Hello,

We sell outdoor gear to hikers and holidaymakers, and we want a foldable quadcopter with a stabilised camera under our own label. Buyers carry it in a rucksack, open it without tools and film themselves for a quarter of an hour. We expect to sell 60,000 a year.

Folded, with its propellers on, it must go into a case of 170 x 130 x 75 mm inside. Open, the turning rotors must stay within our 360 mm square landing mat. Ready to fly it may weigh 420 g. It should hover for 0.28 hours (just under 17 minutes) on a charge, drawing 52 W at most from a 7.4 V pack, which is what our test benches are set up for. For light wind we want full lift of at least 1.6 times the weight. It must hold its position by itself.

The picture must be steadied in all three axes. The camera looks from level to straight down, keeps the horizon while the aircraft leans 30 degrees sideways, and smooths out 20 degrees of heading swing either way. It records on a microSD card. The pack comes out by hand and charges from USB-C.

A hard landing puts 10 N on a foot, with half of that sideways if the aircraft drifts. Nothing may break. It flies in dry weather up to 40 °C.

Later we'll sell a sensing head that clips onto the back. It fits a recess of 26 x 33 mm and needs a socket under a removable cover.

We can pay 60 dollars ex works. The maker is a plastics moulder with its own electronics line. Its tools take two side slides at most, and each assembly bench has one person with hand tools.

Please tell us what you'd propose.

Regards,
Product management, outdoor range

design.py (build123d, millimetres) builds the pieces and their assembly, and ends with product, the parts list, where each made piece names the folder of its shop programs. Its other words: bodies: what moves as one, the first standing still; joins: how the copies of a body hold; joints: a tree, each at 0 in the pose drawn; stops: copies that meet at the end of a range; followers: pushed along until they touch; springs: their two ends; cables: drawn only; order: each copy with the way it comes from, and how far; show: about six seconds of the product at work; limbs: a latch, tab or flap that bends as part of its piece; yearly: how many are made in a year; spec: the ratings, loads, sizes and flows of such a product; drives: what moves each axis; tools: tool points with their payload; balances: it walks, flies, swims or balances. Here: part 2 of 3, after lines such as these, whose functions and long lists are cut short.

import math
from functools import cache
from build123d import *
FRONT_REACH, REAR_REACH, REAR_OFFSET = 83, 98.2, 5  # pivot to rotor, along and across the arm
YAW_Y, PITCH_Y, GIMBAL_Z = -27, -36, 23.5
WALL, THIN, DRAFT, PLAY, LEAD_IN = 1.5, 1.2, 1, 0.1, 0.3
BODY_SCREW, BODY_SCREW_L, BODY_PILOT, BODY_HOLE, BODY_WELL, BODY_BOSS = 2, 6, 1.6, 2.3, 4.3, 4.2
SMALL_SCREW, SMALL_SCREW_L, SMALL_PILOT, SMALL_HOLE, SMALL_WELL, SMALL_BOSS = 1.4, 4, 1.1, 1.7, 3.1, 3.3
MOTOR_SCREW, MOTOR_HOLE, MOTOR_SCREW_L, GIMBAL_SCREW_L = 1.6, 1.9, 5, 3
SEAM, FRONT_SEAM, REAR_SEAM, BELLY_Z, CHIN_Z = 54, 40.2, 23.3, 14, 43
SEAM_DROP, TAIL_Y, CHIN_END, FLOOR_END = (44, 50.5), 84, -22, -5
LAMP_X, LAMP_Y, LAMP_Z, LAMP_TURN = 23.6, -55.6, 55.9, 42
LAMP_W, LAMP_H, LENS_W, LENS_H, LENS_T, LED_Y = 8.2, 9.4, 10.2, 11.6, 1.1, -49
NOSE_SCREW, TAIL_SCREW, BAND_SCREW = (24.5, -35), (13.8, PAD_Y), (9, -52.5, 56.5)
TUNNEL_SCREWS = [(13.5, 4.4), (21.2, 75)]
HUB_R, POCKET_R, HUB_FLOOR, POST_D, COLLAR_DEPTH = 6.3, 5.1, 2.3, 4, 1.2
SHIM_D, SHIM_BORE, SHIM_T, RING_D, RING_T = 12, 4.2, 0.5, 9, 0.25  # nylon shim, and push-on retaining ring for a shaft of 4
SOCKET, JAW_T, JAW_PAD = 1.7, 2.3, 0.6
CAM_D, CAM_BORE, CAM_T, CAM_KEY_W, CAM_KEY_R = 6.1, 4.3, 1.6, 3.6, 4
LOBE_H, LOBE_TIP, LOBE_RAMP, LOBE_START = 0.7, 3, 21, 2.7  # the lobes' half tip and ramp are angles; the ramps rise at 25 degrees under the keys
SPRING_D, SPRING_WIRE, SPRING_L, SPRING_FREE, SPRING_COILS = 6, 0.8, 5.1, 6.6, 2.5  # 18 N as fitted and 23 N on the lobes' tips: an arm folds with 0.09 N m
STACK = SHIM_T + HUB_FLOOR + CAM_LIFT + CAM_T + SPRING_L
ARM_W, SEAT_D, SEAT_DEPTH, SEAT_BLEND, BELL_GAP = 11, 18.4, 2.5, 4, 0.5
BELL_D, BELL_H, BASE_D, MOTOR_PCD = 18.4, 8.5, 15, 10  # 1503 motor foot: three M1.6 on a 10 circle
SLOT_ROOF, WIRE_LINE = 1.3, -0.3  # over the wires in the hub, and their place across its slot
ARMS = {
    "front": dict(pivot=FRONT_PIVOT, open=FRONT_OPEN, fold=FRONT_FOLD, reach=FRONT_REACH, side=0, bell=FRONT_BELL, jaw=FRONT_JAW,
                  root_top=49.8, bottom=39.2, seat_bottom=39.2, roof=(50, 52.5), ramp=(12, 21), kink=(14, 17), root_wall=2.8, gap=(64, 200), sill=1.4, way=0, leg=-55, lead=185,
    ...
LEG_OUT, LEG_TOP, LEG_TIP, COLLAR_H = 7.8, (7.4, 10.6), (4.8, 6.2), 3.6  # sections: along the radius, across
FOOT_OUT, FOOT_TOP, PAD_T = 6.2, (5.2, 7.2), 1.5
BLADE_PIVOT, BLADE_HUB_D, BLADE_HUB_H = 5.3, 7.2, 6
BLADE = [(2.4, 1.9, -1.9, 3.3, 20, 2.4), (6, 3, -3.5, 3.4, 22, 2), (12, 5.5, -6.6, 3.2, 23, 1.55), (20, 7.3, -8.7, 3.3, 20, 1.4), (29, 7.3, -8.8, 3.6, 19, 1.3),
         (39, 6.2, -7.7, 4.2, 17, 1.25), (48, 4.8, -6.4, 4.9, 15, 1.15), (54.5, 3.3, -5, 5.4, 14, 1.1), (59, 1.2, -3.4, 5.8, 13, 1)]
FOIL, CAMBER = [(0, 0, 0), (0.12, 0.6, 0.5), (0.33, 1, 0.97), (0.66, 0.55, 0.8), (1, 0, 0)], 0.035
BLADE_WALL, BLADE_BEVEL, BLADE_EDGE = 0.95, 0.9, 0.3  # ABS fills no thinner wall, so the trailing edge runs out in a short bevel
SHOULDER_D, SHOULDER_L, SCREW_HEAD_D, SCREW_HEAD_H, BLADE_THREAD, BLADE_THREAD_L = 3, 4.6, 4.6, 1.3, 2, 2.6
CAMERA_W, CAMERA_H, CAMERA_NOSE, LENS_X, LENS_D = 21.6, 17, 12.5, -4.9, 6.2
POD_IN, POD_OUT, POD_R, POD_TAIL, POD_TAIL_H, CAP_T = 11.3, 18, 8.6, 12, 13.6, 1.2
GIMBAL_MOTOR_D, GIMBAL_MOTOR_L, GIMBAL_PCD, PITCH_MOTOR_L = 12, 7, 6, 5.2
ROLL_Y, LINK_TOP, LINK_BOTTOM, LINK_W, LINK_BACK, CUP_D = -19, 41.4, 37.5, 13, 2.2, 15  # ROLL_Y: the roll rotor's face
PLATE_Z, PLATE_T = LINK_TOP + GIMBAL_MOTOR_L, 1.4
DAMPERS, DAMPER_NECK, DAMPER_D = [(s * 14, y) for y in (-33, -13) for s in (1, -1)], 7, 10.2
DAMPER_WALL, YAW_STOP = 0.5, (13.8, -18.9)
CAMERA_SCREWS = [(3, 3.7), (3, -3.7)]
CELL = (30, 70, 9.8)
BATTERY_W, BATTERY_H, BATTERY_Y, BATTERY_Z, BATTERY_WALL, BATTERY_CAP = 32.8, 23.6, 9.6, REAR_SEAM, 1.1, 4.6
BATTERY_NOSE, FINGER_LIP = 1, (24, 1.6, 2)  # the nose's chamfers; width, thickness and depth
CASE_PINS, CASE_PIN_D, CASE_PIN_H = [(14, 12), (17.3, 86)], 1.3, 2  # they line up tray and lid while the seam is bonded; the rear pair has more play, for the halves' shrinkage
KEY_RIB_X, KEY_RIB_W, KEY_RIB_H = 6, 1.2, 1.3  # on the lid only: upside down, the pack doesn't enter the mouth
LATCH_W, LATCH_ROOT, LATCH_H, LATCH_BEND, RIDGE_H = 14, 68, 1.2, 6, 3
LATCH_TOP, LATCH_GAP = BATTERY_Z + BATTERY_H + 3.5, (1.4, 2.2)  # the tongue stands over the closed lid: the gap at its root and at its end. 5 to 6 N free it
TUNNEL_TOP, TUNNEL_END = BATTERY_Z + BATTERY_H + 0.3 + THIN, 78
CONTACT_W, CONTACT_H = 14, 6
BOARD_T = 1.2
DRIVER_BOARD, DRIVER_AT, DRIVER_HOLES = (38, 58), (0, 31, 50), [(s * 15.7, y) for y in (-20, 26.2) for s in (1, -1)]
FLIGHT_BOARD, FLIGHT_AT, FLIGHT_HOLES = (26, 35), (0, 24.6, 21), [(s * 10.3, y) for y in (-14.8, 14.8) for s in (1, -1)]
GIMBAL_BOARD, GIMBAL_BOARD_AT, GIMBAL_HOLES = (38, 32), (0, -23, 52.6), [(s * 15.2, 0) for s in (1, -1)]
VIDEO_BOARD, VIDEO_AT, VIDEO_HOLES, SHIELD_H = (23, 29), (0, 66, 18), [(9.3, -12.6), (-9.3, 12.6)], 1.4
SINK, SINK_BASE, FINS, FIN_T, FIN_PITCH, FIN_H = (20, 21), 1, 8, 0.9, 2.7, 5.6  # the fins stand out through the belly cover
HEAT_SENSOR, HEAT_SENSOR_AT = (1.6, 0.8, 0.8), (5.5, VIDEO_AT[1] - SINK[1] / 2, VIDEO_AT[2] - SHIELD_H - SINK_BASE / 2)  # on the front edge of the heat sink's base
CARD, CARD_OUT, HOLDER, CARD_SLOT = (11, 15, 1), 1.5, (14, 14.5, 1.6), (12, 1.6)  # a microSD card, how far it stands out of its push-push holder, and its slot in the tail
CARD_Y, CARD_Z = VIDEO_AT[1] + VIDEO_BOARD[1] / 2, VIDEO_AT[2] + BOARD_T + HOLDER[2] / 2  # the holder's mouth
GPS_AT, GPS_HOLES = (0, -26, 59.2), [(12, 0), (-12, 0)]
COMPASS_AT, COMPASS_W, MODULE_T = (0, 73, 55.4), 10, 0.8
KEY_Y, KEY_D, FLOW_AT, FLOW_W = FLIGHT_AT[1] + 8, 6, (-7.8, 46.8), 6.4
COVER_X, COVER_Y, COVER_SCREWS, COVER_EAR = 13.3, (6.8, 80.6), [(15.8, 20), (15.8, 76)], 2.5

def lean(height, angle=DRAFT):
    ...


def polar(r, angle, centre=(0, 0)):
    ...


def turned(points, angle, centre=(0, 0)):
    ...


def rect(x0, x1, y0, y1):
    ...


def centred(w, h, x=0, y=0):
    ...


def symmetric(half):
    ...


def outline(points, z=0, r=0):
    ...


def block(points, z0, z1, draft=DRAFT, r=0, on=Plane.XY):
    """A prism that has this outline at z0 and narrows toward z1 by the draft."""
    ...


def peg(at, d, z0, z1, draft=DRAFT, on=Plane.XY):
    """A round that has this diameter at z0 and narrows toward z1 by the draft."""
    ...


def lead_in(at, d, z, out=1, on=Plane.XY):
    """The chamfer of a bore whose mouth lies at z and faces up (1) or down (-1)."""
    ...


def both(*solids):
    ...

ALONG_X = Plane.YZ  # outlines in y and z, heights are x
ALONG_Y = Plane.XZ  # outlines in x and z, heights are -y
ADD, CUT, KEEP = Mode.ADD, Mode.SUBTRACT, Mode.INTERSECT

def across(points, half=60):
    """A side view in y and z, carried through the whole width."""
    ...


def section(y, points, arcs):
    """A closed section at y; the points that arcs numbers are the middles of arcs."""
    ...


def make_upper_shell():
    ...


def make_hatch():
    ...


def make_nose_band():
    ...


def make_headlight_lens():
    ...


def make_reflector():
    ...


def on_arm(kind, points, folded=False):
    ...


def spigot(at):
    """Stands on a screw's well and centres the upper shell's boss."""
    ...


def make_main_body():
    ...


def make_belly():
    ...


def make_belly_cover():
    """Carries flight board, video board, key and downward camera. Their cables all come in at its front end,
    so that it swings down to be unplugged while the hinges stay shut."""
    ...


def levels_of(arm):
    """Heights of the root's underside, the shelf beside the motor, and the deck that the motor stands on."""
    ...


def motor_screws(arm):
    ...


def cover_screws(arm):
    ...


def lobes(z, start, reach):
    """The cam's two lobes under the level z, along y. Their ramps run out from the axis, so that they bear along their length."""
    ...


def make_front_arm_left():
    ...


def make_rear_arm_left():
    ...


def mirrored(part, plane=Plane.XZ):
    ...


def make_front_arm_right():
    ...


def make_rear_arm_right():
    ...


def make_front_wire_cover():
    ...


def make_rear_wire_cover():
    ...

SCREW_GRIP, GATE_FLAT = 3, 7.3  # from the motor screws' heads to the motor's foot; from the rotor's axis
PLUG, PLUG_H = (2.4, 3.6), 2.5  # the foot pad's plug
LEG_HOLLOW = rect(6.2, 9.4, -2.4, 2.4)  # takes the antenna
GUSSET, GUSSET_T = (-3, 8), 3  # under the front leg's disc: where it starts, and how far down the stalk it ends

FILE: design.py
def seat_cap(arm):
    """The disc that closes the motor's seat from below, with three wells for the motor screws."""
    deck, bottom = levels_of(arm)[2], arm["seat_bottom"]
    with BuildPart() as cap:
        add(peg((0, 0), SEAT_D - 2 * THIN - 0.3, bottom, bottom + THIN, 0))
        add(block([polar(MOTOR_PCD / 2 + 1, 60 + 120 * k) for k in range(3)], bottom + 0.5, bottom + 2.2))  # a web between the wells
        add(block(rect(-5, 5, GATE_FLAT, SEAT_D), bottom, bottom + THIN, 0), mode=CUT)  # a flat for the gate's scar
        for k in range(3):
            add(peg(polar(MOTOR_PCD / 2, 60 + 120 * k), 5.3, deck - WALL, bottom + 0.5, -0.6))
    return cap.part


def screw_wells(arm):
    deck, places = levels_of(arm)[2], [polar(MOTOR_PCD / 2, 60 + 120 * k) for k in range(3)]
    return [*(peg(at, 3.5, deck - SCREW_GRIP, arm["seat_bottom"] - 2, -0.6) for at in places), *(peg(at, MOTOR_HOLE, deck - SCREW_GRIP, deck, 0) for at in places)]


def stalk(out, top, z0, tip, z1):
    return Solid.make_loft([outline(centred(w, h, out), z, r) for (w, h), z, r in ((top, z0, 2.2), (tip, z1, 1.6))], True)


def make_front_leg():
    arm = ARMS["front"]
    bottom = arm["seat_bottom"]
    with BuildPart() as leg:
        add([seat_cap(arm), stalk(LEG_OUT, LEG_TOP, bottom, LEG_TIP, PAD_T)])
        # The collar hugs the motor's seat
        collar = rect(5, LEG_OUT + LEG_TOP[0] / 2 + 0.2, -LEG_TOP[1] / 2 - 0.5, LEG_TOP[1] / 2 + 0.5)
        add([block(collar, bottom, bottom - 1.2, r=2.2), block(collar, bottom, bottom + COLLAR_H, r=2.2).cut(peg((0, 0), SEAT_D + 0.4, bottom, bottom + 5, -DRAFT))])
        # A gusset under the disc and two ribs on it carry the stalk's moment to the three screws
        (start, drop), face = GUSSET, LEG_OUT - LEG_TOP[0] / 2
        add(Solid.make_loft([outline(rect(x, face + 1.5, -half, half), z) for x, half, z in ((start, GUSSET_T / 2, bottom), (face + 0.1, GUSSET_T / 2 - lean(drop), bottom - drop))], True))
        inside = peg((0, 0), SEAT_D - 2 * THIN - 0.3, bottom, bottom + 5)
        add([block([(x, s * y) for x, y in ((2, 1.2), (9, 1.2), (9, 4.4), (2, 4.4))], bottom + 0.5, levels_of(arm)[2] - WALL - 0.2) & inside for s in (1, -1)])
        add(Solid.make_loft([outline(LEG_HOLLOW, bottom + COLLAR_H + 1, 1.2), outline(centred(*PLUG, LEG_OUT), PAD_T, 0.5)], True), mode=CUT)
        add(screw_wells(arm), mode=CUT)
    return leg.part


def make_rear_foot():
    arm = ARMS["rear"]
    with BuildPart() as foot:
        add([seat_cap(arm), stalk(FOOT_OUT, FOOT_TOP, arm["seat_bottom"], LEG_TIP, PAD_T)])
        add([block(centred(*PLUG, FOOT_OUT), PAD_T, arm["seat_bottom"] + 2, -0.6, 0.5), *screw_wells(arm)], mode=CUT)
    return foot.part


def make_foot_pad():
    with BuildPart() as pad:
        with BuildSketch():
            RectangleRounded(*LEG_TIP, 1.6)
        extrude(amount=PAD_T)
        fillet(pad.edges().group_by(Axis.Z)[0], 0.6)
        with BuildSketch(Plane.XY.offset(PAD_T)):
            RectangleRounded(*PLUG, 0.5)
        extrude(amount=PLUG_H)
    return pad.part


def make_hinge_cam():
    """Keyed at its rim, straight over the lobes, so that it can't wedge."""
    with BuildPart() as cam:
        with BuildSketch():
            Rectangle(CAM_KEY_W, 2 * CAM_KEY_R + 1)
            Circle(CAM_KEY_R, mode=KEEP)
            Circle(CAM_D / 2)
        extrude(amount=CAM_T)
        add([solid & peg((0, 0), 2 * CAM_KEY_R - PLAY, -1, 1, 0) for solid in lobes(0, LOBE_START, CAM_KEY_R)])
        add([peg((0, 0), CAM_BORE, -1, CAM_T + 1, 0), lead_in((0, 0), CAM_BORE - 2 * PLAY, CAM_T)], mode=CUT)
    return cam.part


def ring(outer, bore, height):
    with BuildPart() as part:
        with BuildSketch():
            Circle(outer / 2)
            Circle(bore / 2, mode=CUT)
        extrude(amount=height)
    return part.part


def make_hinge_spring():
    return ring(SPRING_D, SPRING_D - 2 * SPRING_WIRE, SPRING_L)


SLEEVE = (1.6, 4.2)


def make_wire_sleeve():
    """Gathers an arm's wires, flattened, and is glued under the roof of the hub's slot."""
    with BuildPart() as sleeve:
        with BuildSketch(Plane.YZ), Locations((0, -SLEEVE[1] / 2)):
            RectangleRounded(*SLEEVE, 0.4)
            RectangleRounded(SLEEVE[0] - 0.6, SLEEVE[1] - 0.6, 0.3, mode=CUT)
        extrude(amount=1.4, both=True)
    return sleeve.part


def make_hinge_shim():
    return ring(SHIM_D, SHIM_BORE, SHIM_T)


def make_hinge_ring():
    """Holds one hinge together by itself, with the belly off. Its six prongs are drawn flat."""
    with BuildPart() as clip:
        with BuildSketch():
            Circle(RING_D / 2)
            Circle(POST_D / 2, mode=CUT)
            with PolarLocations(POST_D / 2, 6):
                Rectangle(2.4, 0.5, mode=CUT)
        extrude(amount=RING_T)
    return clip.part


# ---- Rotors
def camber_line(row):
    """The middle of a blade section: the nose's tip, each point of FOIL, and the trailing edge."""
    x, lead, trail, z, pitch, _ = row
    first, last, slope = lead - BLADE_WALL / 2, trail + BLADE_BEVEL, math.tan(math.radians(pitch))
    places = [(lead, 0), *((first + s * (last - first), arch) for s, _, arch in FOIL), (trail, 0)]
    return [Vector(x, y, z + (y - (lead + trail) / 2) * slope + (first - last) * CAMBER * arch) for y, arch in places]


def aerofoil(row):
    nose, *middle, tail = camber_line(row)
    halves = [Vector(0, 0, BLADE_WALL + share * (row[5] - BLADE_WALL)) / 2 for _, share, _ in FOIL]
    back, face = ([p + half * way for p, half in zip(middle, halves)] for way in (1, -1))
    skins = [Edge.make_spline(points, parameters=[s for s, _, _ in FOIL]) for points in (back, face)]
    bevel = Wire.make_polygon([back[-1], *(tail + Vector(0, 0, way * BLADE_EDGE / 2) for way in (1, -1)), face[-1]], close=False)
    return Wire([skins[0], *bevel.edges(), skins[1], Edge.make_three_point_arc(face[0], nose, back[0])])


def make_propeller_blade_a():
    """Turns anticlockwise, seen from above."""
    with BuildPart() as blade:
        add(Solid.make_loft([aerofoil(row) for row in BLADE]))
        add([peg((0, 0), BLADE_HUB_D, BLADE[0][3], end) for end in (0, BLADE_HUB_H)])
        with Locations((0, 0, BLADE_HUB_H)):
            CounterBoreHole(SHOULDER_D / 2 + PLAY, SCREW_HEAD_D / 2 + PLAY, BLADE_HUB_H - SHOULDER_L + 2 * PLAY)
    return blade.part


def make_propeller_blade_b():
    return mirrored(make_propeller_blade_a())


SOCKET_AF, SOCKET_DEPTH = 2, 1.5


def make_blade_screw():
    with BuildPart() as screw:
        with BuildSketch(Plane.XZ):
            Polygon((0, -BLADE_THREAD_L), (BLADE_THREAD / 2 - 0.25, -BLADE_THREAD_L), (BLADE_THREAD / 2, 0.25 - BLADE_THREAD_L), (BLADE_THREAD / 2, 0), (SHOULDER_D / 2, 0), (SHOULDER_D / 2, SHOULDER_L),
                    (SCREW_HEAD_D / 2, SHOULDER_L), (SCREW_HEAD_D / 2, SHOULDER_L + SCREW_HEAD_H - 0.3), (SCREW_HEAD_D / 2 - 0.3, SHOULDER_L + SCREW_HEAD_H), (0, SHOULDER_L + SCREW_HEAD_H), align=None)
        revolve(axis=Axis.Z)
        with BuildSketch(Plane.XY.offset(SHOULDER_L + SCREW_HEAD_H)):
            RegularPolygon(SOCKET_AF / 2, 6, major_radius=False)
        extrude(amount=-SOCKET_DEPTH, mode=CUT)
    return screw.part


MOTOR_H, STATOR_D, STATOR_H, STATOR_Z, SHAFT_D = BELL_H + BELL_GAP + SEAT_DEPTH, 15, 3, -7.2, 2  # heights from the bell's top


def make_motor_stator():
    """Foot, bearing tube and nine wound teeth."""
    with BuildPart() as stator:
        add([peg((0, 0), BASE_D, -MOTOR_H, SEAT_DEPTH - MOTOR_H, 0), peg((0, 0), 6.4, -MOTOR_H, -3.1, 0)])
        with BuildSketch(Plane.XY.offset(STATOR_Z)):
            Circle(STATOR_D / 2)
            Circle(STATOR_D / 2 - 0.7, mode=CUT)
            with PolarLocations(STATOR_D / 2, 9, 20):
                Rectangle(3, 1.1, mode=CUT)
        extrude(amount=STATOR_H)
        with Locations((0, 0, STATOR_Z + STATOR_H / 2)), PolarLocations(4.95, 9):
            Box(3.9, 2.1, STATOR_H + 1.6)
        add([peg((0, 0), SHAFT_D + 0.04, -MOTOR_H, 0, 0), peg(polar(5.8, 240), 4.4, -MOTOR_H, SEAT_DEPTH - MOTOR_H, 0)], mode=CUT)
        add([peg(polar(MOTOR_PCD / 2, 60 + 120 * k), MOTOR_SCREW, -MOTOR_H, SEAT_DEPTH - MOTOR_H, 0) for k in range(3)], mode=CUT)
    return stator.part


def make_motor_bell():
    r = BELL_D / 2
    with BuildPart() as bell:
        with BuildSketch(Plane.XZ):
            Polygon((0, 0.3 - MOTOR_H), (SHAFT_D / 2, 0.3 - MOTOR_H), (SHAFT_D / 2, -3.1), (2.2, -3.1), (2.2, -1.3), (r - 0.6, -1.3), (r - 0.6, -BELL_H), (r, -BELL_H), (r, -0.5), (r - 0.5, 0), (0, 0), align=None)
        revolve(axis=Axis.Z)
        with Locations((0, 0, STATOR_Z + STATOR_H / 2)), PolarLocations(STATOR_D / 2 + 0.7, 12):  # twelve magnets
            Box(1, 3.2, STATOR_H + 1)
        add([peg((s * BLADE_PIVOT, 0), 3.8, -1, -3, 0) for s in (1, -1)])
        add([peg((s * BLADE_PIVOT, 0), BLADE_THREAD, 0, -3, 0) for s in (1, -1)], mode=CUT)
        add([peg((0, 0), SHAFT_D, 0, -0.6, 0), *(peg(polar(5.9, angle), 3.8, 0, -1.3, 0) for angle in (66, 114, 246, 294))], mode=CUT)
    return bell.part


# ---- Gimbal. Camera and yoke are drawn about the point where pitch and roll axis meet.
def gimbal_holes(z0, z1, on=Plane.XY, at=(0, 0), d=MOTOR_HOLE):
    """The two screw holes at a gimbal motor's face."""
    return [peg((at[0] + s * GIMBAL_PCD / 2, at[1]), d, z0, z1, 0, on) for s in (1, -1)]


def make_gimbal_stator():
    with BuildPart() as stator:
        add([peg((0, 0), GIMBAL_MOTOR_D, 0, 2, 0), peg((0, 0), GIMBAL_MOTOR_D - 2.6, 2, GIMBAL_MOTOR_L - 2, 0)])
        add(gimbal_holes(0, 2.4, d=MOTOR_SCREW), mode=CUT)
    return stator.part


def make_gimbal_rotor():
    with BuildPart() as rotor:
        add(peg((0, 0), GIMBAL_MOTOR_D, 2.2, GIMBAL_MOTOR_L, 0))
        add([peg((0, 0), GIMBAL_MOTOR_D - 2.4, 2, GIMBAL_MOTOR_L - 2, 0), *gimbal_holes(GIMBAL_MOTOR_L - 2, GIMBAL_MOTOR_L, d=MOTOR_SCREW)], mode=CUT)
    return rotor.part


PITCH_BASE, PITCH_FLANGE, PITCH_EAR = POD_IN + PITCH_MOTOR_L - 1.2, GIMBAL_MOTOR_D + 1, (8.4, -3)  # the ear's screw, in y and z
DRIVE_D, DRIVE_FLAT, DRIVE_END = 4.4, 1.7, 7.4  # the pitch motor's shaft, with a flat
IDLER_D, IDLER_WALL, IDLER_L = 5, 0.4, 6  # the camera's far axle is a tube: its lead runs through it in a PTFE wrap, plugs end first
IDLER_FIT = 0.04  # ground off the stock tube, for the adhesive in the bearing's bore
BEARING_D, BEARING_BORE_RING, BEARING_W = 8, 6, 2.5  # MR85 bearing
BEARING_X, IDLER_END = -POD_IN - 1, -8.8


def make_pitch_stator():
    with BuildPart() as stator:
        with BuildSketch(Plane.YZ.offset(PITCH_BASE)):
            Circle(PITCH_FLANGE / 2)
            with Locations(Location((PITCH_EAR[0] * 0.7, PITCH_EAR[1] * 0.7), math.degrees(math.atan2(PITCH_EAR[1], PITCH_EAR[0])))):
                SlotCenterToCenter(0.6 * math.hypot(*PITCH_EAR), 3.2)
            with Locations(PITCH_EAR):
                Circle(SMALL_HOLE / 2, mode=CUT)
        extrude(amount=1)
        add(peg((0, 0), GIMBAL_MOTOR_D - 2.6, PITCH_BASE, POD_IN + 1, 0, ALONG_X))
    return stator.part


def drive_shaft(more=0):
    return peg((0, 0), DRIVE_D + 2 * more, DRIVE_END, POD_IN + 0.5, 0, ALONG_X).cut(block(rect(DRIVE_FLAT + more, 5, -5, 5), 0, POD_IN, 0, on=ALONG_X))


def make_pitch_rotor():
    with BuildPart() as rotor:
        add([peg((0, 0), GIMBAL_MOTOR_D - 0.4, POD_IN, PITCH_BASE - 0.2, 0, ALONG_X), drive_shaft()])
        add(peg((0, 0), GIMBAL_MOTOR_D - 2.4, POD_IN + 1, PITCH_BASE, 0, ALONG_X), mode=CUT)
    return rotor.part


def pod(x0, x1, wall=0, draft=0):
    """A side housing of the yoke: round in front, with a tail toward the roll motor."""
    levels = []
    for x, less in ((x0, wall), (x1, wall + lean(x1 - x0, draft))):
        r, tail, half = POD_R - less, POD_TAIL - less, POD_TAIL_H / 2 - less
        top, low = Vector(x, *polar(r, 75)), Vector(x, *polar(r, -75))
        levels.append(Wire([Edge.make_three_point_arc(top, (x, -r, 0), low), *Wire.make_polygon([low, (x, tail, -half), (x, tail, half), top], close=False).edges()]))
    return Solid.make_loft(levels, True)


NECK_END = ROLL_Y - PITCH_Y
POD_WAY = rect(7.2, 10.4, 0.6, 5.2)  # in y and z: the window through which each housing's lead and its plug come out
POD_LEAD = 20  # the way that both leads leave the pitch axis, in degrees above the roll axis


def make_yoke():
    bar = POD_TAIL - 1.4
    with BuildPart() as yoke:
        add(both(pod(POD_IN, POD_OUT)))
        add([block(centred(2 * POD_IN + 2, POD_TAIL_H), -POD_TAIL, -bar, 0, on=ALONG_Y), peg((0, 0), GIMBAL_MOTOR_D + 0.2, -POD_TAIL + 0.5, -NECK_END, DRAFT, ALONG_Y)])
        add(block(centred(2 * POD_IN, 40), -bar, 12, -0.6, on=ALONG_Y), mode=CUT)
        add([peg((0, 0), GIMBAL_MOTOR_D - 2.3, 1.4 - NECK_END, -bar + 1, -DRAFT, ALONG_Y), *gimbal_holes(-NECK_END - 1, -bar, ALONG_Y)], mode=CUT)
        add(both(pod(POD_OUT, POD_IN + 1.4, 1.1, DRAFT)), mode=CUT)
        # Left: seat, centring rim and screw boss of the pitch motor. Right: seat of the bearing
        ear = turned(rect(0, 14, -1.75, 1.75), math.degrees(math.atan2(*PITCH_EAR[::-1])))
        rim = peg((0, 0), 2 * POD_R - 1, POD_IN + 1, PITCH_BASE + 0.9, 0, ALONG_X).cut(peg((0, 0), PITCH_FLANGE + PLAY, PITCH_BASE, POD_OUT, 0, ALONG_X), block(ear, PITCH_BASE, POD_OUT, 0, on=ALONG_X))
        add([rim, peg(PITCH_EAR, SMALL_BOSS + 1.8, POD_IN + 1, PITCH_BASE, 0, ALONG_X)])
        add([peg((0, 0), GIMBAL_MOTOR_D + 0.1, POD_IN - 1, PITCH_BASE, -0.6, ALONG_X), peg(PITCH_EAR, SMALL_PILOT, POD_IN - 1, PITCH_BASE, 0, ALONG_X)], mode=CUT)
        add(peg((0, 0), BEARING_D + 2.8, -POD_IN - 1, BEARING_X - BEARING_W, 0, ALONG_X))
        add([peg((0, 0), BEARING_D + PLAY, BEARING_X, -POD_OUT, 0, ALONG_X), peg((0, 0), BEARING_D - 1, -POD_IN + 1, -POD_OUT, 0, ALONG_X)], mode=CUT)
        add([lead_in((0, 0), BEARING_D + PLAY, BEARING_X - BEARING_W, -1, ALONG_X)], mode=CUT)
        add(both(block(POD_WAY, POD_IN - 0.5, POD_OUT, 0, 0.8, ALONG_X)), mode=CUT)
        add(block(turned(rect(5, 9, -1.3, 1.3), POD_LEAD), PITCH_BASE - 2, POD_OUT, 0, on=ALONG_X), mode=CUT)  # a gap in the rim for the pitch motor's lead
    return yoke.part


def make_yoke_cap():
    with BuildPart() as cap:
        add([pod(POD_OUT, POD_OUT + CAP_T, 0, 30), peg((0, 0), 8, POD_OUT + 1, POD_OUT + CAP_T + 0.7, 15, ALONG_X)])
        add(pod(POD_OUT + 0.2, POD_OUT - 0.6, 1.2).cut(pod(POD_OUT + 1, POD_OUT - 1, 2.1), block(rect(4, 20, -20, 20), 0, 30, 0, on=ALONG_X)))
    return cap.part


def camera_section(y, wall=0, front=True):
    less, barrel = (wall + 0.55, 0.7) if front else (wall, 0.25)
    w, h = CAMERA_W / 2 - less, CAMERA_H / 2 - less
    a, b = 2.4 - wall, h - barrel
    half = [(0, h), (w - a, b), (w - 0.28 * a, b - 0.33 * a), (w, b - a), (w, a - b), (w - 0.28 * a, 0.33 * a - b), (w - a, -b), (0, -h)]
    return section(y, symmetric(half), [0, 2, 5, 7, 9, 12])


def camera_skin(wall=0):
    return Solid.make_loft([camera_section(0, wall, False), camera_section(wall - CAMERA_NOSE, wall)], True)


def axles():
    """The seats of the pitch motor's shaft and of the idler tube, between the camera's halves."""
    return [drive_shaft(PLAY / 2).translate((-0.3, 0, 0)), peg((0, 0), IDLER_D + PLAY, IDLER_END + 0.5, -POD_IN, 0, ALONG_X)]


MODULE_W, MODULE_Y = 7.2, (-CAMERA_NOSE + THIN + 3.2, -3.4)  # the image module's body


def make_camera_front():
    with BuildPart() as front:
        add(camera_skin())
        fillet(front.edges().group_by(Axis.Y)[0], 0.5)
        add(Solid.extrude(Face(camera_section(-CAMERA_NOSE, 1.3)), (0, 0.15, 0)), mode=CUT)  # the face is sunk in a rim
        add(peg((LENS_X, 0), LENS_D + 1.8, CAMERA_NOSE - 0.5, CAMERA_NOSE + 0.3, 10, ALONG_Y))
        add(block(centred(9, 2.4, 4.4), CAMERA_NOSE - 0.5, CAMERA_NOSE + 0.15, 0, 1.1, ALONG_Y))  # the label's plate
        add(camera_skin(THIN), mode=CUT)
        add([block(rect(DRIVE_END, CAMERA_W / 2 - 0.8, -3.4, 3.4), 0, CAMERA_NOSE - 0.6, -0.6, on=ALONG_Y), block(rect(IDLER_END, 0.8 - CAMERA_W / 2, -4, 4), 0, CAMERA_NOSE - 0.6, -0.6, on=ALONG_Y)])
        add([*axles(), peg((LENS_X, 0), LENS_D + 2 * PLAY, CAMERA_NOSE - 2, CAMERA_NOSE + 1, 0, ALONG_Y)], mode=CUT)
        add([peg(at, SMALL_BOSS, 0, CAMERA_NOSE - 0.6, -0.6, ALONG_Y) for at in CAMERA_SCREWS])
        add([peg(at, SMALL_PILOT, 0, 3.8, 0, ALONG_Y) for at in CAMERA_SCREWS], mode=CUT)
    return front.part

def camera_barrel(wall=0):
    return block(centred(CAMERA_W - 2 * wall, CAMERA_H + 2), 0, -CAMERA_H / 2 - 1, on=ALONG_Y) & peg((0, 0), CAMERA_H - 0.5 - 2 * wall, -15, 15, 0, ALONG_X)


def make_camera_back():
    with BuildPart() as back:
        add(camera_barrel())
        add(camera_barrel(THIN), mode=CUT)
        add([solid & camera_barrel(THIN / 2) for solid in (*(block(rect(x0, x1, -h, h), 0, -9, -0.6, on=ALONG_Y) for x0, x1, h in ((DRIVE_END, CAMERA_W / 2, 3.4), (-CAMERA_W / 2, IDLER_END, 4))), *(peg(at, SMALL_WELL + 2, 0, -9, -DRAFT, ALONG_Y) for at in CAMERA_SCREWS))])
        add([*axles(), *(peg(at, SMALL_WELL, -1.2, -10, -DRAFT, ALONG_Y) for at in CAMERA_SCREWS), *(peg(at, SMALL_HOLE, 1, -2, 0, ALONG_Y) for at in CAMERA_SCREWS)], mode=CUT)
    return back.part


def make_image_module():
    """Lens barrel, sensor and inertial chip."""
    with BuildPart() as module:
        add(block(centred(MODULE_W, MODULE_W), -MODULE_Y[1], -MODULE_Y[0], 0, 0.6))
        add([peg((0, 0), d, -MODULE_Y[0], end, 0) for d, end in ((LENS_D + 0.9, CAMERA_NOSE - THIN), (LENS_D, CAMERA_NOSE + 0.1))])
        add(peg((0, 0), 5.4, CAMERA_NOSE + 0.1, CAMERA_NOSE - 0.8, 60), mode=CUT)
    return module.part


STATOR_Y = ROLL_Y + GIMBAL_MOTOR_L
LINK_END = STATOR_Y + LINK_BACK
LINK_WAY = rect(-3.6, 3.6, STATOR_Y - 6.5, STATOR_Y - 0.2)  # the three leads and their plugs go up through this window in the link's arm


def make_yaw_link():
    with BuildPart() as link:
        with BuildSketch(Plane.XY.offset(LINK_BOTTOM)):
            with Locations((0, YAW_Y)):
                Circle(LINK_W / 2)
            Polygon((-LINK_W / 2 + 0.01, YAW_Y - 0.3), (LINK_W / 2 - 0.01, YAW_Y - 0.3), (LINK_W / 2 + 0.3, LINK_END), (-LINK_W / 2 - 0.3, LINK_END), align=None)
        extrude(amount=LINK_TOP - LINK_BOTTOM)
        add(across([(YAW_Y + 7, LINK_BOTTOM + 0.01), (LINK_END, LINK_BOTTOM - 0.3), (LINK_END, LINK_BOTTOM + 0.5)], LINK_W / 2))
        add([block(rect(-LINK_W / 2 - 0.3, LINK_W / 2 + 0.3, GIMBAL_Z, LINK_BOTTOM + 0.5), -LINK_END, -STATOR_Y, 0, on=ALONG_Y), peg((0, GIMBAL_Z), CUP_D, -LINK_END, -ROLL_Y - 0.4, DRAFT, ALONG_Y)])
        add(both(block(rect(LINK_W / 2 - 1.5, LINK_W / 2 - 0.1, GIMBAL_Z + 3, LINK_BOTTOM + 0.5), -STATOR_Y - 0.5, -STATOR_Y + 2.5, on=ALONG_Y)))  # ribs
        add([peg((0, GIMBAL_Z), GIMBAL_MOTOR_D + 0.4, -STATOR_Y, -ROLL_Y + 1, -DRAFT, ALONG_Y), *gimbal_holes(-LINK_END - 1, -STATOR_Y, ALONG_Y, (0, GIMBAL_Z))], mode=CUT)
        add(block(centred(GIMBAL_PCD + 3.6, 3.6, 0, GIMBAL_Z), -LINK_END - 1, -STATOR_Y - 1.4, 0, 1.7, ALONG_Y), mode=CUT)
        add(block(rect(-1.2, 1.2, GIMBAL_Z, GIMBAL_Z + CUP_D / 2 + 1), -STATOR_Y, -ROLL_Y + 1, -DRAFT, on=ALONG_Y), mode=CUT)  # an open slot for the roll motor's lead
        add([peg((0, YAW_Y), LINK_W - 2.6, LINK_BOTTOM - 1, LINK_TOP - 1.4), *gimbal_holes(LINK_TOP - 2, LINK_TOP + 1, at=(0, YAW_Y))], mode=CUT)
        add(block(rect(-LINK_W / 2 + 1.3, LINK_W / 2 - 1.3, YAW_Y + 7.2, LINK_END - 1.4), LINK_BOTTOM + 1.3, LINK_TOP + 1, -DRAFT, 1), mode=CUT)
        add(block(LINK_WAY, LINK_BOTTOM - 1, LINK_TOP, -DRAFT, 1), mode=CUT)
    return link.part


def make_gimbal_plate():
    x, y, z = GIMBAL_BOARD_AT
    with BuildPart() as plate:
        with BuildSketch(Plane.XY.offset(PLATE_Z)):
            with Locations((0, y)):
                RectangleRounded(2 * DAMPERS[0][0] + DAMPER_NECK + 2 * WALL, DAMPERS[2][1] - DAMPERS[0][1] + DAMPER_NECK + 2 * WALL, DAMPER_NECK / 2 + WALL)
            with Locations(*DAMPERS):
                Circle(DAMPER_NECK / 2, mode=CUT)
            with Locations((0, y + 9)):
                SlotOverall(14, 5, mode=CUT)
        extrude(amount=PLATE_T)
        add(gimbal_holes(PLATE_Z - 1, PLATE_Z + 2, at=(0, YAW_Y)), mode=CUT)
        add([peg((x + u, y + v), SMALL_BOSS, z, PLATE_Z + 0.5, -DRAFT) for u, v in GIMBAL_HOLES])
        add([peg((x + u, y + v), SMALL_PILOT, z, PLATE_Z - 1, 0) for u, v in GIMBAL_HOLES], mode=CUT)
    return plate.part


DAMPER_H = PLATE_Z - CHIN_Z - WALL


def damper_hollow():
    bore, end = DAMPER_NECK / 2 - DAMPER_WALL, DAMPER_H + PLATE_T + 3
    with BuildPart() as hollow:
        with BuildSketch(Plane.XZ):
            with BuildLine():
                Polyline((bore, 0.3), (bore, -WALL - 1.2), (0, -WALL - 1.2), (0, end), (bore, end), (bore, DAMPER_H - 0.3))
                ThreePointArc((bore, DAMPER_H - 0.3), (DAMPER_D / 2 - DAMPER_WALL, DAMPER_H / 2), (bore, 0.3))
            make_face()
        revolve(axis=Axis.Z)
    return hollow.part


def make_damper():
    neck, bead, top = DAMPER_NECK / 2, DAMPER_NECK / 2 + 0.7, DAMPER_H + PLATE_T
    with BuildPart() as damper:
        with BuildSketch(Plane.XZ):
            with BuildLine():
                Polyline((neck + 0.5, 0), (neck, 0), (neck, -WALL), (bead, -WALL), (neck, -WALL - 1.2), (0, -WALL - 1.2), (0, top + 1.2), (neck, top + 1.2), (bead, top), (neck, top), (neck, DAMPER_H), (neck + 0.5, DAMPER_H))
                ThreePointArc((neck + 0.5, DAMPER_H), (DAMPER_D / 2, DAMPER_H / 2), (neck + 0.5, 0))
            make_face()
        revolve(axis=Axis.Z)
        add(damper_hollow(), mode=CUT)
    return damper.part


# ---- Battery, tunnel and electronics
BATTERY_MID, BATTERY_TOP, BATTERY_END = BATTERY_Z + BATTERY_H / 2, BATTERY_Z + BATTERY_H, TAIL_Y + BATTERY_CAP
BATTERY_PLAN = symmetric([(BATTERY_W / 2 - 0.4, BATTERY_Y), (BATTERY_W / 2, BATTERY_Y + 0.8), (BATTERY_W / 2, TAIL_Y + 0.4), (19.8, TAIL_Y + 0.4), (19.4, BATTERY_END - 1.6), (16.5, BATTERY_END)])
BATTERY_ROOM = rect(BATTERY_WALL - BATTERY_W / 2, BATTERY_W / 2 - BATTERY_WALL, BATTERY_Y + BATTERY_WALL, BATTERY_END - 1.3)
CONTACT_Z = BATTERY_MID
CELL_Y, PACK_BOARD_Y, USB = BATTERY_END - 1.6 - CELL[1], BATTERY_Y + 5, (9, 3.2, BATTERY_Z + 5)  # USB-C socket: width, height, its level
PACK_BOARD_W, PACK_RIB_X = 30, 13.2
LATCH_CATCH = TAIL_Y - lean(SEAM - LATCH_TOP) - WALL - 0.3
CELL_TABS = [(s * 11, BATTERY_Z + BATTERY_WALL + (k + 0.5) * CELL[2]) for k in range(2) for s in (1, -1)]  # x and z
BLADES_X, CONTACT_BLADE = (-4.5, -1.5, 1.5, 4.5), (0.6, 3)


def nose_chamfer(y, z, size):
    """Takes the edge at y and z off the pack's front."""
    inward = math.copysign(1, BATTERY_MID - z)
    return across([(y - 1, z + inward * (size + 1)), (y + size + 1, z - inward), (y - 1, z - inward)])


def battery_half(z):
    floor = z + math.copysign(BATTERY_WALL, BATTERY_MID - z)
    with BuildPart() as half:
        add(block(BATTERY_PLAN, BATTERY_MID, z, 0.6).cut(nose_chamfer(BATTERY_Y, z, BATTERY_NOSE)))
        add(block(BATTERY_ROOM, BATTERY_MID, floor, 0.6).cut(nose_chamfer(BATTERY_Y + BATTERY_WALL, floor, BATTERY_NOSE / 2)), mode=CUT)
        # The board stands in a slot between two ribs on each side, which take the plugs' forces
        for y in (PACK_BOARD_Y - 1.4, PACK_BOARD_Y + 1.05):
            add(both(block(rect(PACK_RIB_X, BATTERY_W / 2 - 0.4, y, y + 1.35), (z + floor) / 2, BATTERY_MID + math.copysign(1, z - BATTERY_MID), 0.5)))
        add(both(peg(CASE_PINS[0], CASE_PIN_D + 2, BATTERY_MID, floor + math.copysign(0.2, z - BATTERY_MID), -0.6) & block(BATTERY_ROOM, BATTERY_MID, z, 0)))
    return half.part


def socket_window():
    return block(centred(CONTACT_W + 0.2, CONTACT_H + 0.2, 0, CONTACT_Z), -BATTERY_Y + 1, -BATTERY_Y - 2, 0, on=ALONG_Y)


def make_battery_tray():
    width, thick, deep = FINGER_LIP
    with BuildPart() as tray:
        add(battery_half(BATTERY_Z))
        add(both(*(peg(at, CASE_PIN_D, BATTERY_MID, BATTERY_MID + CASE_PIN_H, 3) for at in CASE_PINS)))
        add(block(rect(-width / 2, width / 2, BATTERY_END - 0.2 - thick, BATTERY_END - 0.2), BATTERY_Z, BATTERY_Z - deep, r=0.5))  # a finger hooks behind it to draw the pack
        add([socket_window(), block(rect(-USB[0] / 2 - 0.1, USB[0] / 2 + 0.1, USB[2] - USB[1] / 2 - 0.1, CONTACT_Z), -BATTERY_Y + 1, -BATTERY_Y - 2, 0, on=ALONG_Y)], mode=CUT)
    return tray.part


def under_latch(end):
    """The lower edge of the latch's tongue in side view, from its root to y = end."""
    first, last = LATCH_GAP
    return [(LATCH_ROOT, BATTERY_TOP + first), (end, BATTERY_TOP + first + (last - first) * (end - LATCH_ROOT) / (BATTERY_END - LATCH_ROOT))]


def make_battery_lid():
    end, ridge = BATTERY_END - 0.2, TAIL_Y + 1.6
    barb = [(LATCH_CATCH, LATCH_TOP), (LATCH_CATCH, LATCH_TOP + LATCH_H), (LATCH_CATCH - 0.5, LATCH_TOP + LATCH_H), (LATCH_CATCH - 3, LATCH_TOP)]
    thumb = [(end, LATCH_TOP + RIDGE_H - 0.4), (end - 0.4, LATCH_TOP + RIDGE_H), (ridge + 0.3, LATCH_TOP + RIDGE_H), (ridge, LATCH_TOP)]
    root = [(LATCH_ROOT - 2, LATCH_TOP), (LATCH_ROOT - 4.5, BATTERY_TOP - 0.3), (LATCH_ROOT, BATTERY_TOP - 0.3)]
    rib = [(BATTERY_Y + BATTERY_NOSE + 0.1, BATTERY_TOP - 0.3), (LATCH_ROOT - 1, BATTERY_TOP - 0.3), (LATCH_ROOT - 1, BATTERY_TOP + KEY_RIB_H), (BATTERY_Y + BATTERY_NOSE + 0.4, BATTERY_TOP + KEY_RIB_H)]
    with BuildPart() as lid:
        add(battery_half(BATTERY_TOP))
        add([socket_window(), *both(*(peg(at, CASE_PIN_D + play, BATTERY_MID, BATTERY_MID + CASE_PIN_H + 4, 0.6) for at, play in zip(CASE_PINS, (PLAY, 3 * PLAY))))], mode=CUT)
        # The latch is a tongue with a barb and a thumb ridge. The lid under it is shut, and is its stop; the cells keep all of their room to swell
        add(across([*under_latch(end), *thumb, *barb, *root], LATCH_W / 2))
        add(block(rib, KEY_RIB_X - KEY_RIB_W / 2, KEY_RIB_X + KEY_RIB_W / 2, 0, on=ALONG_X))
    return lid.part


def make_cell():
    with BuildPart() as cell:
        Box(*CELL, align=(Align.CENTER, Align.MIN, Align.MIN))
        fillet(cell.edges().filter_by(Axis.Y), 1.5)
    return cell.part


def make_cell_pad():
    with BuildPart() as pad:
        add(block(centred(2 * PACK_RIB_X - 0.4, 2 * CELL[2], 0, BATTERY_Z + BATTERY_WALL + CELL[2]), -PACK_BOARD_Y - 1, -CELL_Y, 0, on=ALONG_Y))
        add([peg(at, 2, -PACK_BOARD_Y, -CELL_Y - 1, 0, ALONG_Y) for at in CELL_TABS], mode=CUT)
    return pad.part


def make_battery_board():
    """Protection and charging, with the socket for the drone's contact blades and a USB-C socket."""
    with BuildPart() as board:
        add(block(rect(-PACK_BOARD_W / 2, PACK_BOARD_W / 2, BATTERY_Z + BATTERY_WALL, BATTERY_TOP - BATTERY_WALL - PLAY), -PACK_BOARD_Y, -PACK_BOARD_Y - 1, 0, on=ALONG_Y))
        add([block(centred(CONTACT_W, CONTACT_H, 0, CONTACT_Z), -PACK_BOARD_Y, -BATTERY_Y, 0, on=ALONG_Y), block(centred(*USB[:2], 0, USB[2]), -PACK_BOARD_Y, -BATTERY_Y - 0.2, 0, 1.4, ALONG_Y)])
        add([block(centred(CONTACT_BLADE[0] + 0.04, CONTACT_BLADE[1] + 0.6, x, CONTACT_Z), -PACK_BOARD_Y, -BATTERY_Y, 0, on=ALONG_Y) for x in BLADES_X], mode=CUT)
        add(block(centred(USB[0] - 0.6, USB[1] - 0.6, 0, USB[2]), -PACK_BOARD_Y, -BATTERY_Y, 0, 1.1, ALONG_Y), mode=CUT)
    return board.part


TUNNEL_FRONT = BATTERY_Y - 2.6


def make_battery_contacts():
    with BuildPart() as plug:
        add([block(centred(CONTACT_W, CONTACT_H, 0, CONTACT_Z), 0.9 - TUNNEL_FRONT, -BATTERY_Y, 0, on=ALONG_Y), block(centred(CONTACT_W + 4, CONTACT_H, 0, CONTACT_Z), -TUNNEL_FRONT - THIN - 0.2, -BATTERY_Y, 0, on=ALONG_Y)])
        add(block(centred(CONTACT_W + 4, CONTACT_H, 0, CONTACT_Z), 0.9 - TUNNEL_FRONT, 0.3 - TUNNEL_FRONT, 0, on=ALONG_Y))  # a flange on each side of the tunnel's wall
        add([block(centred(*CONTACT_BLADE, x, CONTACT_Z), 2.4 - TUNNEL_FRONT, 0.3 - PACK_BOARD_Y, 0, on=ALONG_Y) for x in BLADES_X])
    return plug.part


CONTACT_NOTCH = rect(-CONTACT_W / 2 - PLAY, CONTACT_W / 2 + PLAY, TUNNEL_FRONT - 1, TUNNEL_FRONT + 3)
CONTACT_WAY = rect(-CONTACT_W / 2 - 2.2, CONTACT_W / 2 + 2.2, TUNNEL_FRONT - 1, PACK_BOARD_Y)  # the contacts come down through the roof, already wired to the motor driver board
HOOD_Y = LATCH_ROOT - 4.6


def tunnel_ways(wall=0):
    """The groove for the pack's key rib, and the hood over its latch."""
    half, below = KEY_RIB_W / 2 + 0.4 + wall, BATTERY_TOP - 1
    return [block(rect(KEY_RIB_X - half, KEY_RIB_X + half, BATTERY_Y + BATTERY_NOSE, HOOD_Y + 1), BATTERY_TOP + KEY_RIB_H + 0.2 + wall, below, -DRAFT),
            block(rect(-LATCH_W / 2 - 0.3 - wall, LATCH_W / 2 + 0.3 + wall, HOOD_Y - wall, TUNNEL_END + (0 if wall else 2)), LATCH_TOP + 0.3 + wall, below, -0.6)]


def make_battery_tunnel():
    half, roof = BATTERY_W / 2 + 0.2, TUNNEL_TOP - THIN
    x, y, z = DRIVER_AT
    with BuildPart() as tunnel:
        add(block(rect(-half - THIN, half + THIN, TUNNEL_FRONT, TUNNEL_END), TUNNEL_TOP, BATTERY_Z, -0.6))
        for (u, v), size in zip(TUNNEL_SCREWS, ((5.4, 7), (8, 5.4))):
            add(both(block(centred(*size, u - (size[0] - 5.4) / 2, v + (size[1] - 5.4) / 2), BATTERY_Z, BATTERY_Z + 1.4, r=1)))
            add(both(peg((u, v), BODY_HOLE, BATTERY_Z, BATTERY_Z + 2, 0)), mode=CUT)
        add([*both(peg(TAIL_SCREW, BODY_WELL + 2.4, SEAM, roof, -DRAFT)), *(peg((x + u, y + v), SMALL_BOSS, z, roof, -DRAFT) for u, v in DRIVER_HOLES)])
        add([*tunnel_ways(1), *both(spigot(TAIL_SCREW))])
        add([block(rect(-half, half, TUNNEL_FRONT + THIN + 0.3, TUNNEL_END + 2), roof, BATTERY_Z - 1, -0.6), *tunnel_ways()], mode=CUT)
        add([block(CONTACT_NOTCH, CONTACT_Z - CONTACT_H / 2, CONTACT_Z + CONTACT_H, -0.6), block(CONTACT_WAY, CONTACT_Z + CONTACT_H / 2, z, -0.6)], mode=CUT)
        add(both(peg(TAIL_SCREW, BODY_WELL, SEAM - 1.4, roof - 1, -DRAFT), peg(TAIL_SCREW, BODY_HOLE, SEAM - 2, SEAM + 1, 0)), mode=CUT)
        add([peg((x + u, y + v), SMALL_PILOT, z, roof - 1, 0) for u, v in DRIVER_HOLES], mode=CUT)
    return tunnel.part


def bare_board(size, holes, thickness=BOARD_T):
    with BuildPart() as board:
        with BuildSketch():
            RectangleRounded(*size, 1.5)
            with Locations(*holes):
                Circle(SMALL_HOLE / 2, mode=CUT)
        extrude(amount=thickness)
    return board.part


def make_flight_board():
    return bare_board(FLIGHT_BOARD, FLIGHT_HOLES)


def make_motor_driver_board():
    return bare_board(DRIVER_BOARD, DRIVER_HOLES)


def make_gimbal_board():
    return bare_board(GIMBAL_BOARD, GIMBAL_HOLES)


def make_video_board():
    with BuildPart() as board:
        add(bare_board(VIDEO_BOARD, VIDEO_HOLES))
        add([block(centred(20, 20), 0, -SHIELD_H, 0, 0.6), block(centred(*HOLDER[:2], 0, (VIDEO_BOARD[1] - HOLDER[1]) / 2), BOARD_T, BOARD_T + HOLDER[2], 0)])  # shield can and card holder
        add(block(centred(CARD[0] + 0.2, CARD[1], 0, (VIDEO_BOARD[1] - CARD[1]) / 2 + CARD_OUT), *(CARD_Z - VIDEO_AT[2] + s * (CARD[2] + 0.1) / 2 for s in (-1, 1)), 0), mode=CUT)
    return board.part


def make_memory_card():
    with BuildPart() as card:
        Box(*CARD, align=(Align.CENTER, Align.MAX, Align.CENTER))
    return card.part


def make_heat_sink():
    with BuildPart() as sink:
        Box(*SINK, SINK_BASE, align=(Align.CENTER, Align.CENTER, Align.MAX))
        with Locations((0, 0, -SINK_BASE)), GridLocations(FIN_PITCH, 1, FINS, 1):
            Box(FIN_T, SINK[1], FIN_H, align=(Align.CENTER, Align.CENTER, Align.MAX))
    return sink.part


def make_temperature_sensor():
    with BuildPart() as sensor:
        Box(*HEAT_SENSOR, align=(Align.CENTER, Align.MAX, Align.CENTER))
    return sensor.part


def make_satellite_receiver():
    with BuildPart() as receiver:
        add(bare_board((29, 21), GPS_HOLES, MODULE_T))
        add([block(centred(18, 18), MODULE_T, MODULE_T + 4, 0, 2), block(centred(15, 13), 0, -1.4, 0, 0.6)])  # 18 mm patch above, shield below
    return receiver.part


def make_compass():
    with BuildPart() as compass:
        add([block(centred(COMPASS_W, COMPASS_W), 0, MODULE_T, 0, 0.5), block(centred(3, 3), 0, -0.9, 0)])
    return compass.part


def make_downward_camera():
    with BuildPart() as camera:
        add([block(centred(FLOW_W, FLOW_W), 0, 3.6, 0), peg((0, 0), 4, 0, -1, 0)])
    return camera.part


SWITCH_H = 1.5


def make_power_switch():
    with BuildPart() as switch:
        add([block(centred(5.1, 5.1), 0, 0.9, 0, 0.6), peg((0, 0), 2, 0, SWITCH_H, 0)])
    return switch.part


def make_power_key():
    with BuildPart() as key:
        with BuildSketch(Plane.XZ):
            top = FLIGHT_AT[2] - BOARD_T - SWITCH_H - BELLY_Z - WALL
            Polygon((0, -WALL - 0.3), (KEY_D / 2 - 0.4, -WALL - 0.3), (KEY_D / 2, 0.1 - WALL), (KEY_D / 2, 0), (KEY_D / 2 + 1.4, 0), (KEY_D / 2 + 1.4, 0.8), (1.6, 0.8), (1.4, top), (0, top), align=None)
        revolve(axis=Axis.Z)
    return key.part


def make_antenna():
    with BuildPart() as strip:
        Box(0.4, 2.8, 22, align=(Align.MAX, Align.CENTER, Align.MAX))
    return strip.part


# ---- Standard parts
def pan_screw(d, length, head_d, head_h, point):
    with BuildPart() as screw:
        with BuildSketch(Plane.XZ):
            Polygon((0, -length), (d / 2 - point[0], -length), (d / 2, point[1] - length), (d / 2, 0), (head_d / 2, 0), (head_d / 2, head_h / 2), (head_d / 3, head_h), (0, head_h), align=None)
        revolve(axis=Axis.Z)
        with Locations((0, 0, head_h)), PolarLocations(0, 2, 0, 180):
            Box(head_d / 2, head_d / 8, head_h * 0.9, mode=CUT)
    return screw.part


def make_body_screw():
    return pan_screw(BODY_SCREW, BODY_SCREW_L, 3.8, 1.66, (0.8, 1.6))


def make_small_screw():
    return pan_screw(SMALL_SCREW, SMALL_SCREW_L, 2.7, 1.16, (0.55, 1.12))


def make_motor_screw():
    return pan_screw(MOTOR_SCREW, MOTOR_SCREW_L, 3.2, 1.3, (0.2, 0.2))


def make_gimbal_screw():
    return pan_screw(MOTOR_SCREW, GIMBAL_SCREW_L, 3.2, 1.3, (0.2, 0.2))


def make_bearing_inner_ring():
    return ring(BEARING_BORE_RING, IDLER_D, BEARING_W)


def make_bearing_outer_ring():
    return ring(BEARING_D, BEARING_BORE_RING + 0.1, BEARING_W)


def make_idler_tube():
    return ring(IDLER_D - IDLER_FIT, IDLER_D - 2 * IDLER_WALL, IDLER_L)


def make_led():
    with BuildPart() as led:
        add([peg((0, 0), 3.8, 0, 1, 0), peg((0, 0), 3, 1, 3.7, 0), *(block(centred(0.5, 0.5, x), 0, -4, 0) for x in (-1.27, 1.27))])
        with Locations((0, 0, 3.7)):
            Sphere(1.5, arc_size1=0, align=None)
    return led.part


# ---- Where everything stands
# Each corner: its name, kind of arm, side (1 is left), the way its rotor turns (1 is anticlockwise), and the angle of its blades.
# Diagonal rotors turn alike, as they must to hold a heading, so the rear pair has the other hand
CORNERS = [("front left", "front", 1, -1, 54), ("front right", "front", -1, 1, 136), ("rear left", "rear", 1, 1, 131), ("rear right", "rear", -1, -1, 51)]
DOWN, TO_FRONT, TO_REAR, TO_LEFT = Rot(0, 180, 0), Rot(90, 0, 0), Rot(-90, 0, 0), Rot(0, 90, 0)  # where a piece's z points
GIMBAL = Pos(0, PITCH_Y, GIMBAL_Z)
SIDES = (1, -1)


def arm_place(corner, at=(0, 0), z=0, turn=0):
    """A place given in the left arm's own coordinates, on this corner's arm."""
    _, kind, side, *_ = corner
    (x, y), angle = on_arm(kind, [at])[0], ARMS[kind]["open"] + turn
    return Pos(side * x, y, z) * Rot(0, 0, angle if side > 0 else 180 - angle)


def rotor_place(corner, z=None, turn=0):
    arm = ARMS[corner[1]]
    return arm_place(corner, (arm["reach"], arm["side"]), arm["bell"] if z is None else z, turn)


def bell_place(corner):
    return Pos(rotor_place(corner).position) * Rot(0, 0, corner[4])


def blade_places(*corners):
    return [bell_place(c) * Rot(0, 0, turn) * Pos(BLADE_PIVOT, 0, 0) for c in corners for turn in (0, 180)]


def hinge_place(corner, z):
    arm = ARMS[corner[1]]
    return Pos(corner[2] * arm["pivot"][0], arm["pivot"][1], arm["jaw"] + z)


def board_screws(at, holes, z):
    return [Pos(at[0] + u, at[1] + v, z) for u, v in holes]


FRONT, REAR = CORNERS[:2], CORNERS[2:]
ARM_OF = {c: ARMS[c[1]] for c in CORNERS}
LEG_MOUTH = ARMS["front"]["seat_bottom"] + COLLAR_H + 1
LEG_LEAN = math.degrees(math.atan((LEG_HOLLOW[1][0] - LEG_OUT - PLUG[0] / 2) / (LEG_MOUTH - PAD_T)))
ANTENNA = Pos(LEG_HOLLOW[1][0] - 0.02, 0, LEG_MOUTH) * Rot(0, LEG_LEAN, 0) * Pos(0, 0, -12)
LAMPS = [Pos(s * LAMP_X, LAMP_Y, LAMP_Z) * Rot(0, 90 - 90 * s, 0) for s in SIDES]
ROLL_MOTOR, YAW_MOTOR = Pos(0, STATOR_Y, GIMBAL_Z) * TO_FRONT, Pos(0, YAW_Y, PLATE_Z) * DOWN
BEARING = GIMBAL * Pos(BEARING_X - BEARING_W, 0, 0) * TO_LEFT

if __name__ == "__main__":
    body_screw, small_screw, motor_screw, gimbal_screw, blade_screw = make_body_screw(), make_small_screw(), make_motor_screw(), make_gimbal_screw(), make_blade_screw()
    stator, bell, blade_a, blade_b, cam, spring, shim = make_motor_stator(), make_motor_bell(), make_propeller_blade_a(), make_propeller_blade_b(), make_hinge_cam(), make_hinge_spring(), make_hinge_shim()
    front_cover, rear_cover, leg, foot, pad, antenna = make_front_wire_cover(), make_rear_wire_cover(), make_front_leg(), make_rear_foot(), make_foot_pad(), make_antenna()
    lens, reflector, led, damper, cap, cell = make_headlight_lens(), make_reflector(), make_led(), make_damper(), make_yoke_cap(), make_cell()
    gimbal_stator, gimbal_rotor, sleeve, clip = make_gimbal_stator(), make_gimbal_rotor(), make_wire_sleeve(), make_hinge_ring()
    assembly = Compound(children=[
        Location() * make_main_body(),  # Main body-1
        Location() * make_upper_shell(),  # Upper shell-1
        Location() * make_belly(),  # Belly-1
        Location() * make_belly_cover(),  # Belly cover-1
        *[Pos(s * x, y, BELLY_Z + COVER_EAR - THIN) * DOWN * small_screw for x, y in COVER_SCREWS for s in SIDES],  # Belly cover screw
        Location() * make_nose_band(),  # Nose band-1
        Location() * make_hatch(),  # Hatch-1
        *[place * lens for place in LAMPS],  # Headlight lens
        *[place * reflector for place in LAMPS],  # Reflector
        *[Pos(s * LAMP_X, LED_Y + 1, LAMP_Z) * TO_FRONT * led for s in SIDES],  # Headlight LED
        arm_place(CORNERS[0]) * make_front_arm_left(),  # Front arm left-1
        arm_place(CORNERS[1]) * make_front_arm_right(),  # Front arm right-1
        arm_place(CORNERS[2]) * make_rear_arm_left(),  # Rear arm left-1
        arm_place(CORNERS[3]) * make_rear_arm_right(),  # Rear arm right-1
        *[arm_place(c) * front_cover for c in FRONT],  # Front wire cover
        *[arm_place(c, (0, REAR_OFFSET)) * rear_cover for c in REAR],  # Rear wire cover
        *[rotor_place(c, 0, ARM_OF[c]["leg"]) * leg for c in FRONT],  # Front leg
        *[rotor_place(c, 0, ARM_OF[c]["leg"]) * foot for c in REAR],  # Rear foot
        *[rotor_place(c, 0, ARM_OF[c]["leg"]) * Pos(LEG_OUT if c in FRONT else FOOT_OUT, 0, 0) * pad for c in CORNERS],  # Foot pad
        *[rotor_place(c, 0, ARM_OF[c]["leg"]) * ANTENNA * antenna for c in FRONT],  # Antenna
        *[arm_place(c, turned([(8.2, WIRE_LINE)], ARM_OF[c]["way"])[0], ARM_OF[c]["root_top"] - SLOT_ROOF, ARM_OF[c]["way"]) * sleeve for c in CORNERS],  # Wire sleeve
        *[hinge_place(c, 0) * shim for c in CORNERS],  # Hinge shim
        *[hinge_place(c, -RING_T) * clip for c in CORNERS],  # Hinge ring
        *[hinge_place(c, STACK - SPRING_L - CAM_T) * cam for c in CORNERS],  # Hinge cam
        *[hinge_place(c, STACK - SPRING_L) * spring for c in CORNERS],  # Hinge spring
        *[hinge_place(c, -JAW_T - JAW_PAD) * DOWN * body_screw for c in CORNERS],  # Hinge screw
        *[rotor_place(c, turn=ARM_OF[c]["lead"]) * Rot(0, 0, 120) * stator for c in CORNERS],  # Motor stator
        *[bell_place(c) * bell for c in CORNERS],  # Motor bell
        *[arm_place(c, at, levels_of(ARM_OF[c])[2] - SCREW_GRIP) * DOWN * motor_screw for c in CORNERS for at in motor_screws(ARM_OF[c])],  # Motor screw, nylon patch
        *[arm_place(c, cover_screws(ARM_OF[c])[0], levels_of(ARM_OF[c])[1] - 1.5) * small_screw for c in CORNERS],  # Shelf screw
        *[arm_place(c, cover_screws(ARM_OF[c])[1], ARM_OF[c]["bottom"] + 1.3) * DOWN * small_screw for c in CORNERS],  # Cover screw
        *[place * blade_a for place in blade_places(CORNERS[1], CORNERS[2])],  # Propeller blade A
        *[place * blade_b for place in blade_places(CORNERS[0], CORNERS[3])],  # Propeller blade B
        *[place * blade_screw for place in blade_places(*CORNERS)],  # Blade screw, nylon patch
        *[Pos(*at, CHIN_Z + WALL) * damper for at in DAMPERS],  # Damper
        Location() * make_gimbal_plate(),  # Gimbal plate-1
        *[place * gimbal_stator for place in (YAW_MOTOR, ROLL_MOTOR)],  # Gimbal motor stator
        *[place * gimbal_rotor for place in (YAW_MOTOR, ROLL_MOTOR)],  # Gimbal motor rotor
        *[place * Pos(s * GIMBAL_PCD / 2, 0, z) * way * gimbal_screw for place in (YAW_MOTOR, ROLL_MOTOR) for z, way in ((-1.4, DOWN), (GIMBAL_MOTOR_L + 1.4, Rot())) for s in SIDES],  # Gimbal screw, nylon patch
        Location() * make_yaw_link(),  # Yaw link-1
        GIMBAL * make_yoke(),  # Yoke-1
        *[GIMBAL * way * cap for way in (Rot(), DOWN)],  # Yoke cap
        GIMBAL * make_pitch_stator(),  # Pitch motor stator-1
        GIMBAL * make_pitch_rotor(),  # Pitch motor rotor-1
        GIMBAL * Pos(PITCH_BASE + 1, *PITCH_EAR) * TO_LEFT * small_screw,  # Pitch motor screw-1
        BEARING * make_bearing_outer_ring(),  # Pitch bearing outer ring-1
        BEARING * make_bearing_inner_ring(),  # Pitch bearing inner ring-1
        GIMBAL * Pos(IDLER_END - IDLER_L, 0, 0) * TO_LEFT * make_idler_tube(),  # Idler tube-1
        GIMBAL * make_camera_front(),  # Camera front-1
        GIMBAL * make_camera_back(),  # Camera back-1
        GIMBAL * Pos(LENS_X, 0, 0) * TO_FRONT * make_image_module(),  # Image module-1
        *[GIMBAL * Pos(x, 1.2, z) * TO_REAR * small_screw for x, z in CAMERA_SCREWS],  # Camera screw
        Location() * make_battery_tunnel(),  # Battery tunnel-1
        Location() * make_battery_contacts(),  # Battery contacts-1
        Location() * make_battery_tray(),  # Battery tray-1
        Location() * make_battery_lid(),  # Battery lid-1
        Location() * make_battery_board(),  # Battery board-1
        Location() * make_cell_pad(),  # Cell pad-1
        *[Pos(0, CELL_Y, BATTERY_Z + BATTERY_WALL + k * CELL[2]) * cell for k in range(2)],  # Cell
        Pos(DRIVER_AT) * make_motor_driver_board(),  # Motor driver board-1
        Pos(FLIGHT_AT) * DOWN * make_flight_board(),  # Flight board-1
        Pos(GIMBAL_BOARD_AT) * make_gimbal_board(),  # Gimbal board-1
        Pos(VIDEO_AT) * make_video_board(),  # Video board-1
        Pos(VIDEO_AT) * Pos(0, 0, -SHIELD_H) * make_heat_sink(),  # Heat sink-1
        Pos(HEAT_SENSOR_AT) * make_temperature_sensor(),  # Temperature sensor-1
        Pos(0, CARD_Y + CARD_OUT, CARD_Z) * make_memory_card(),  # Memory card-1
        Pos(GPS_AT) * make_satellite_receiver(),  # Satellite receiver-1
        Pos(COMPASS_AT) * make_compass(),  # Compass-1
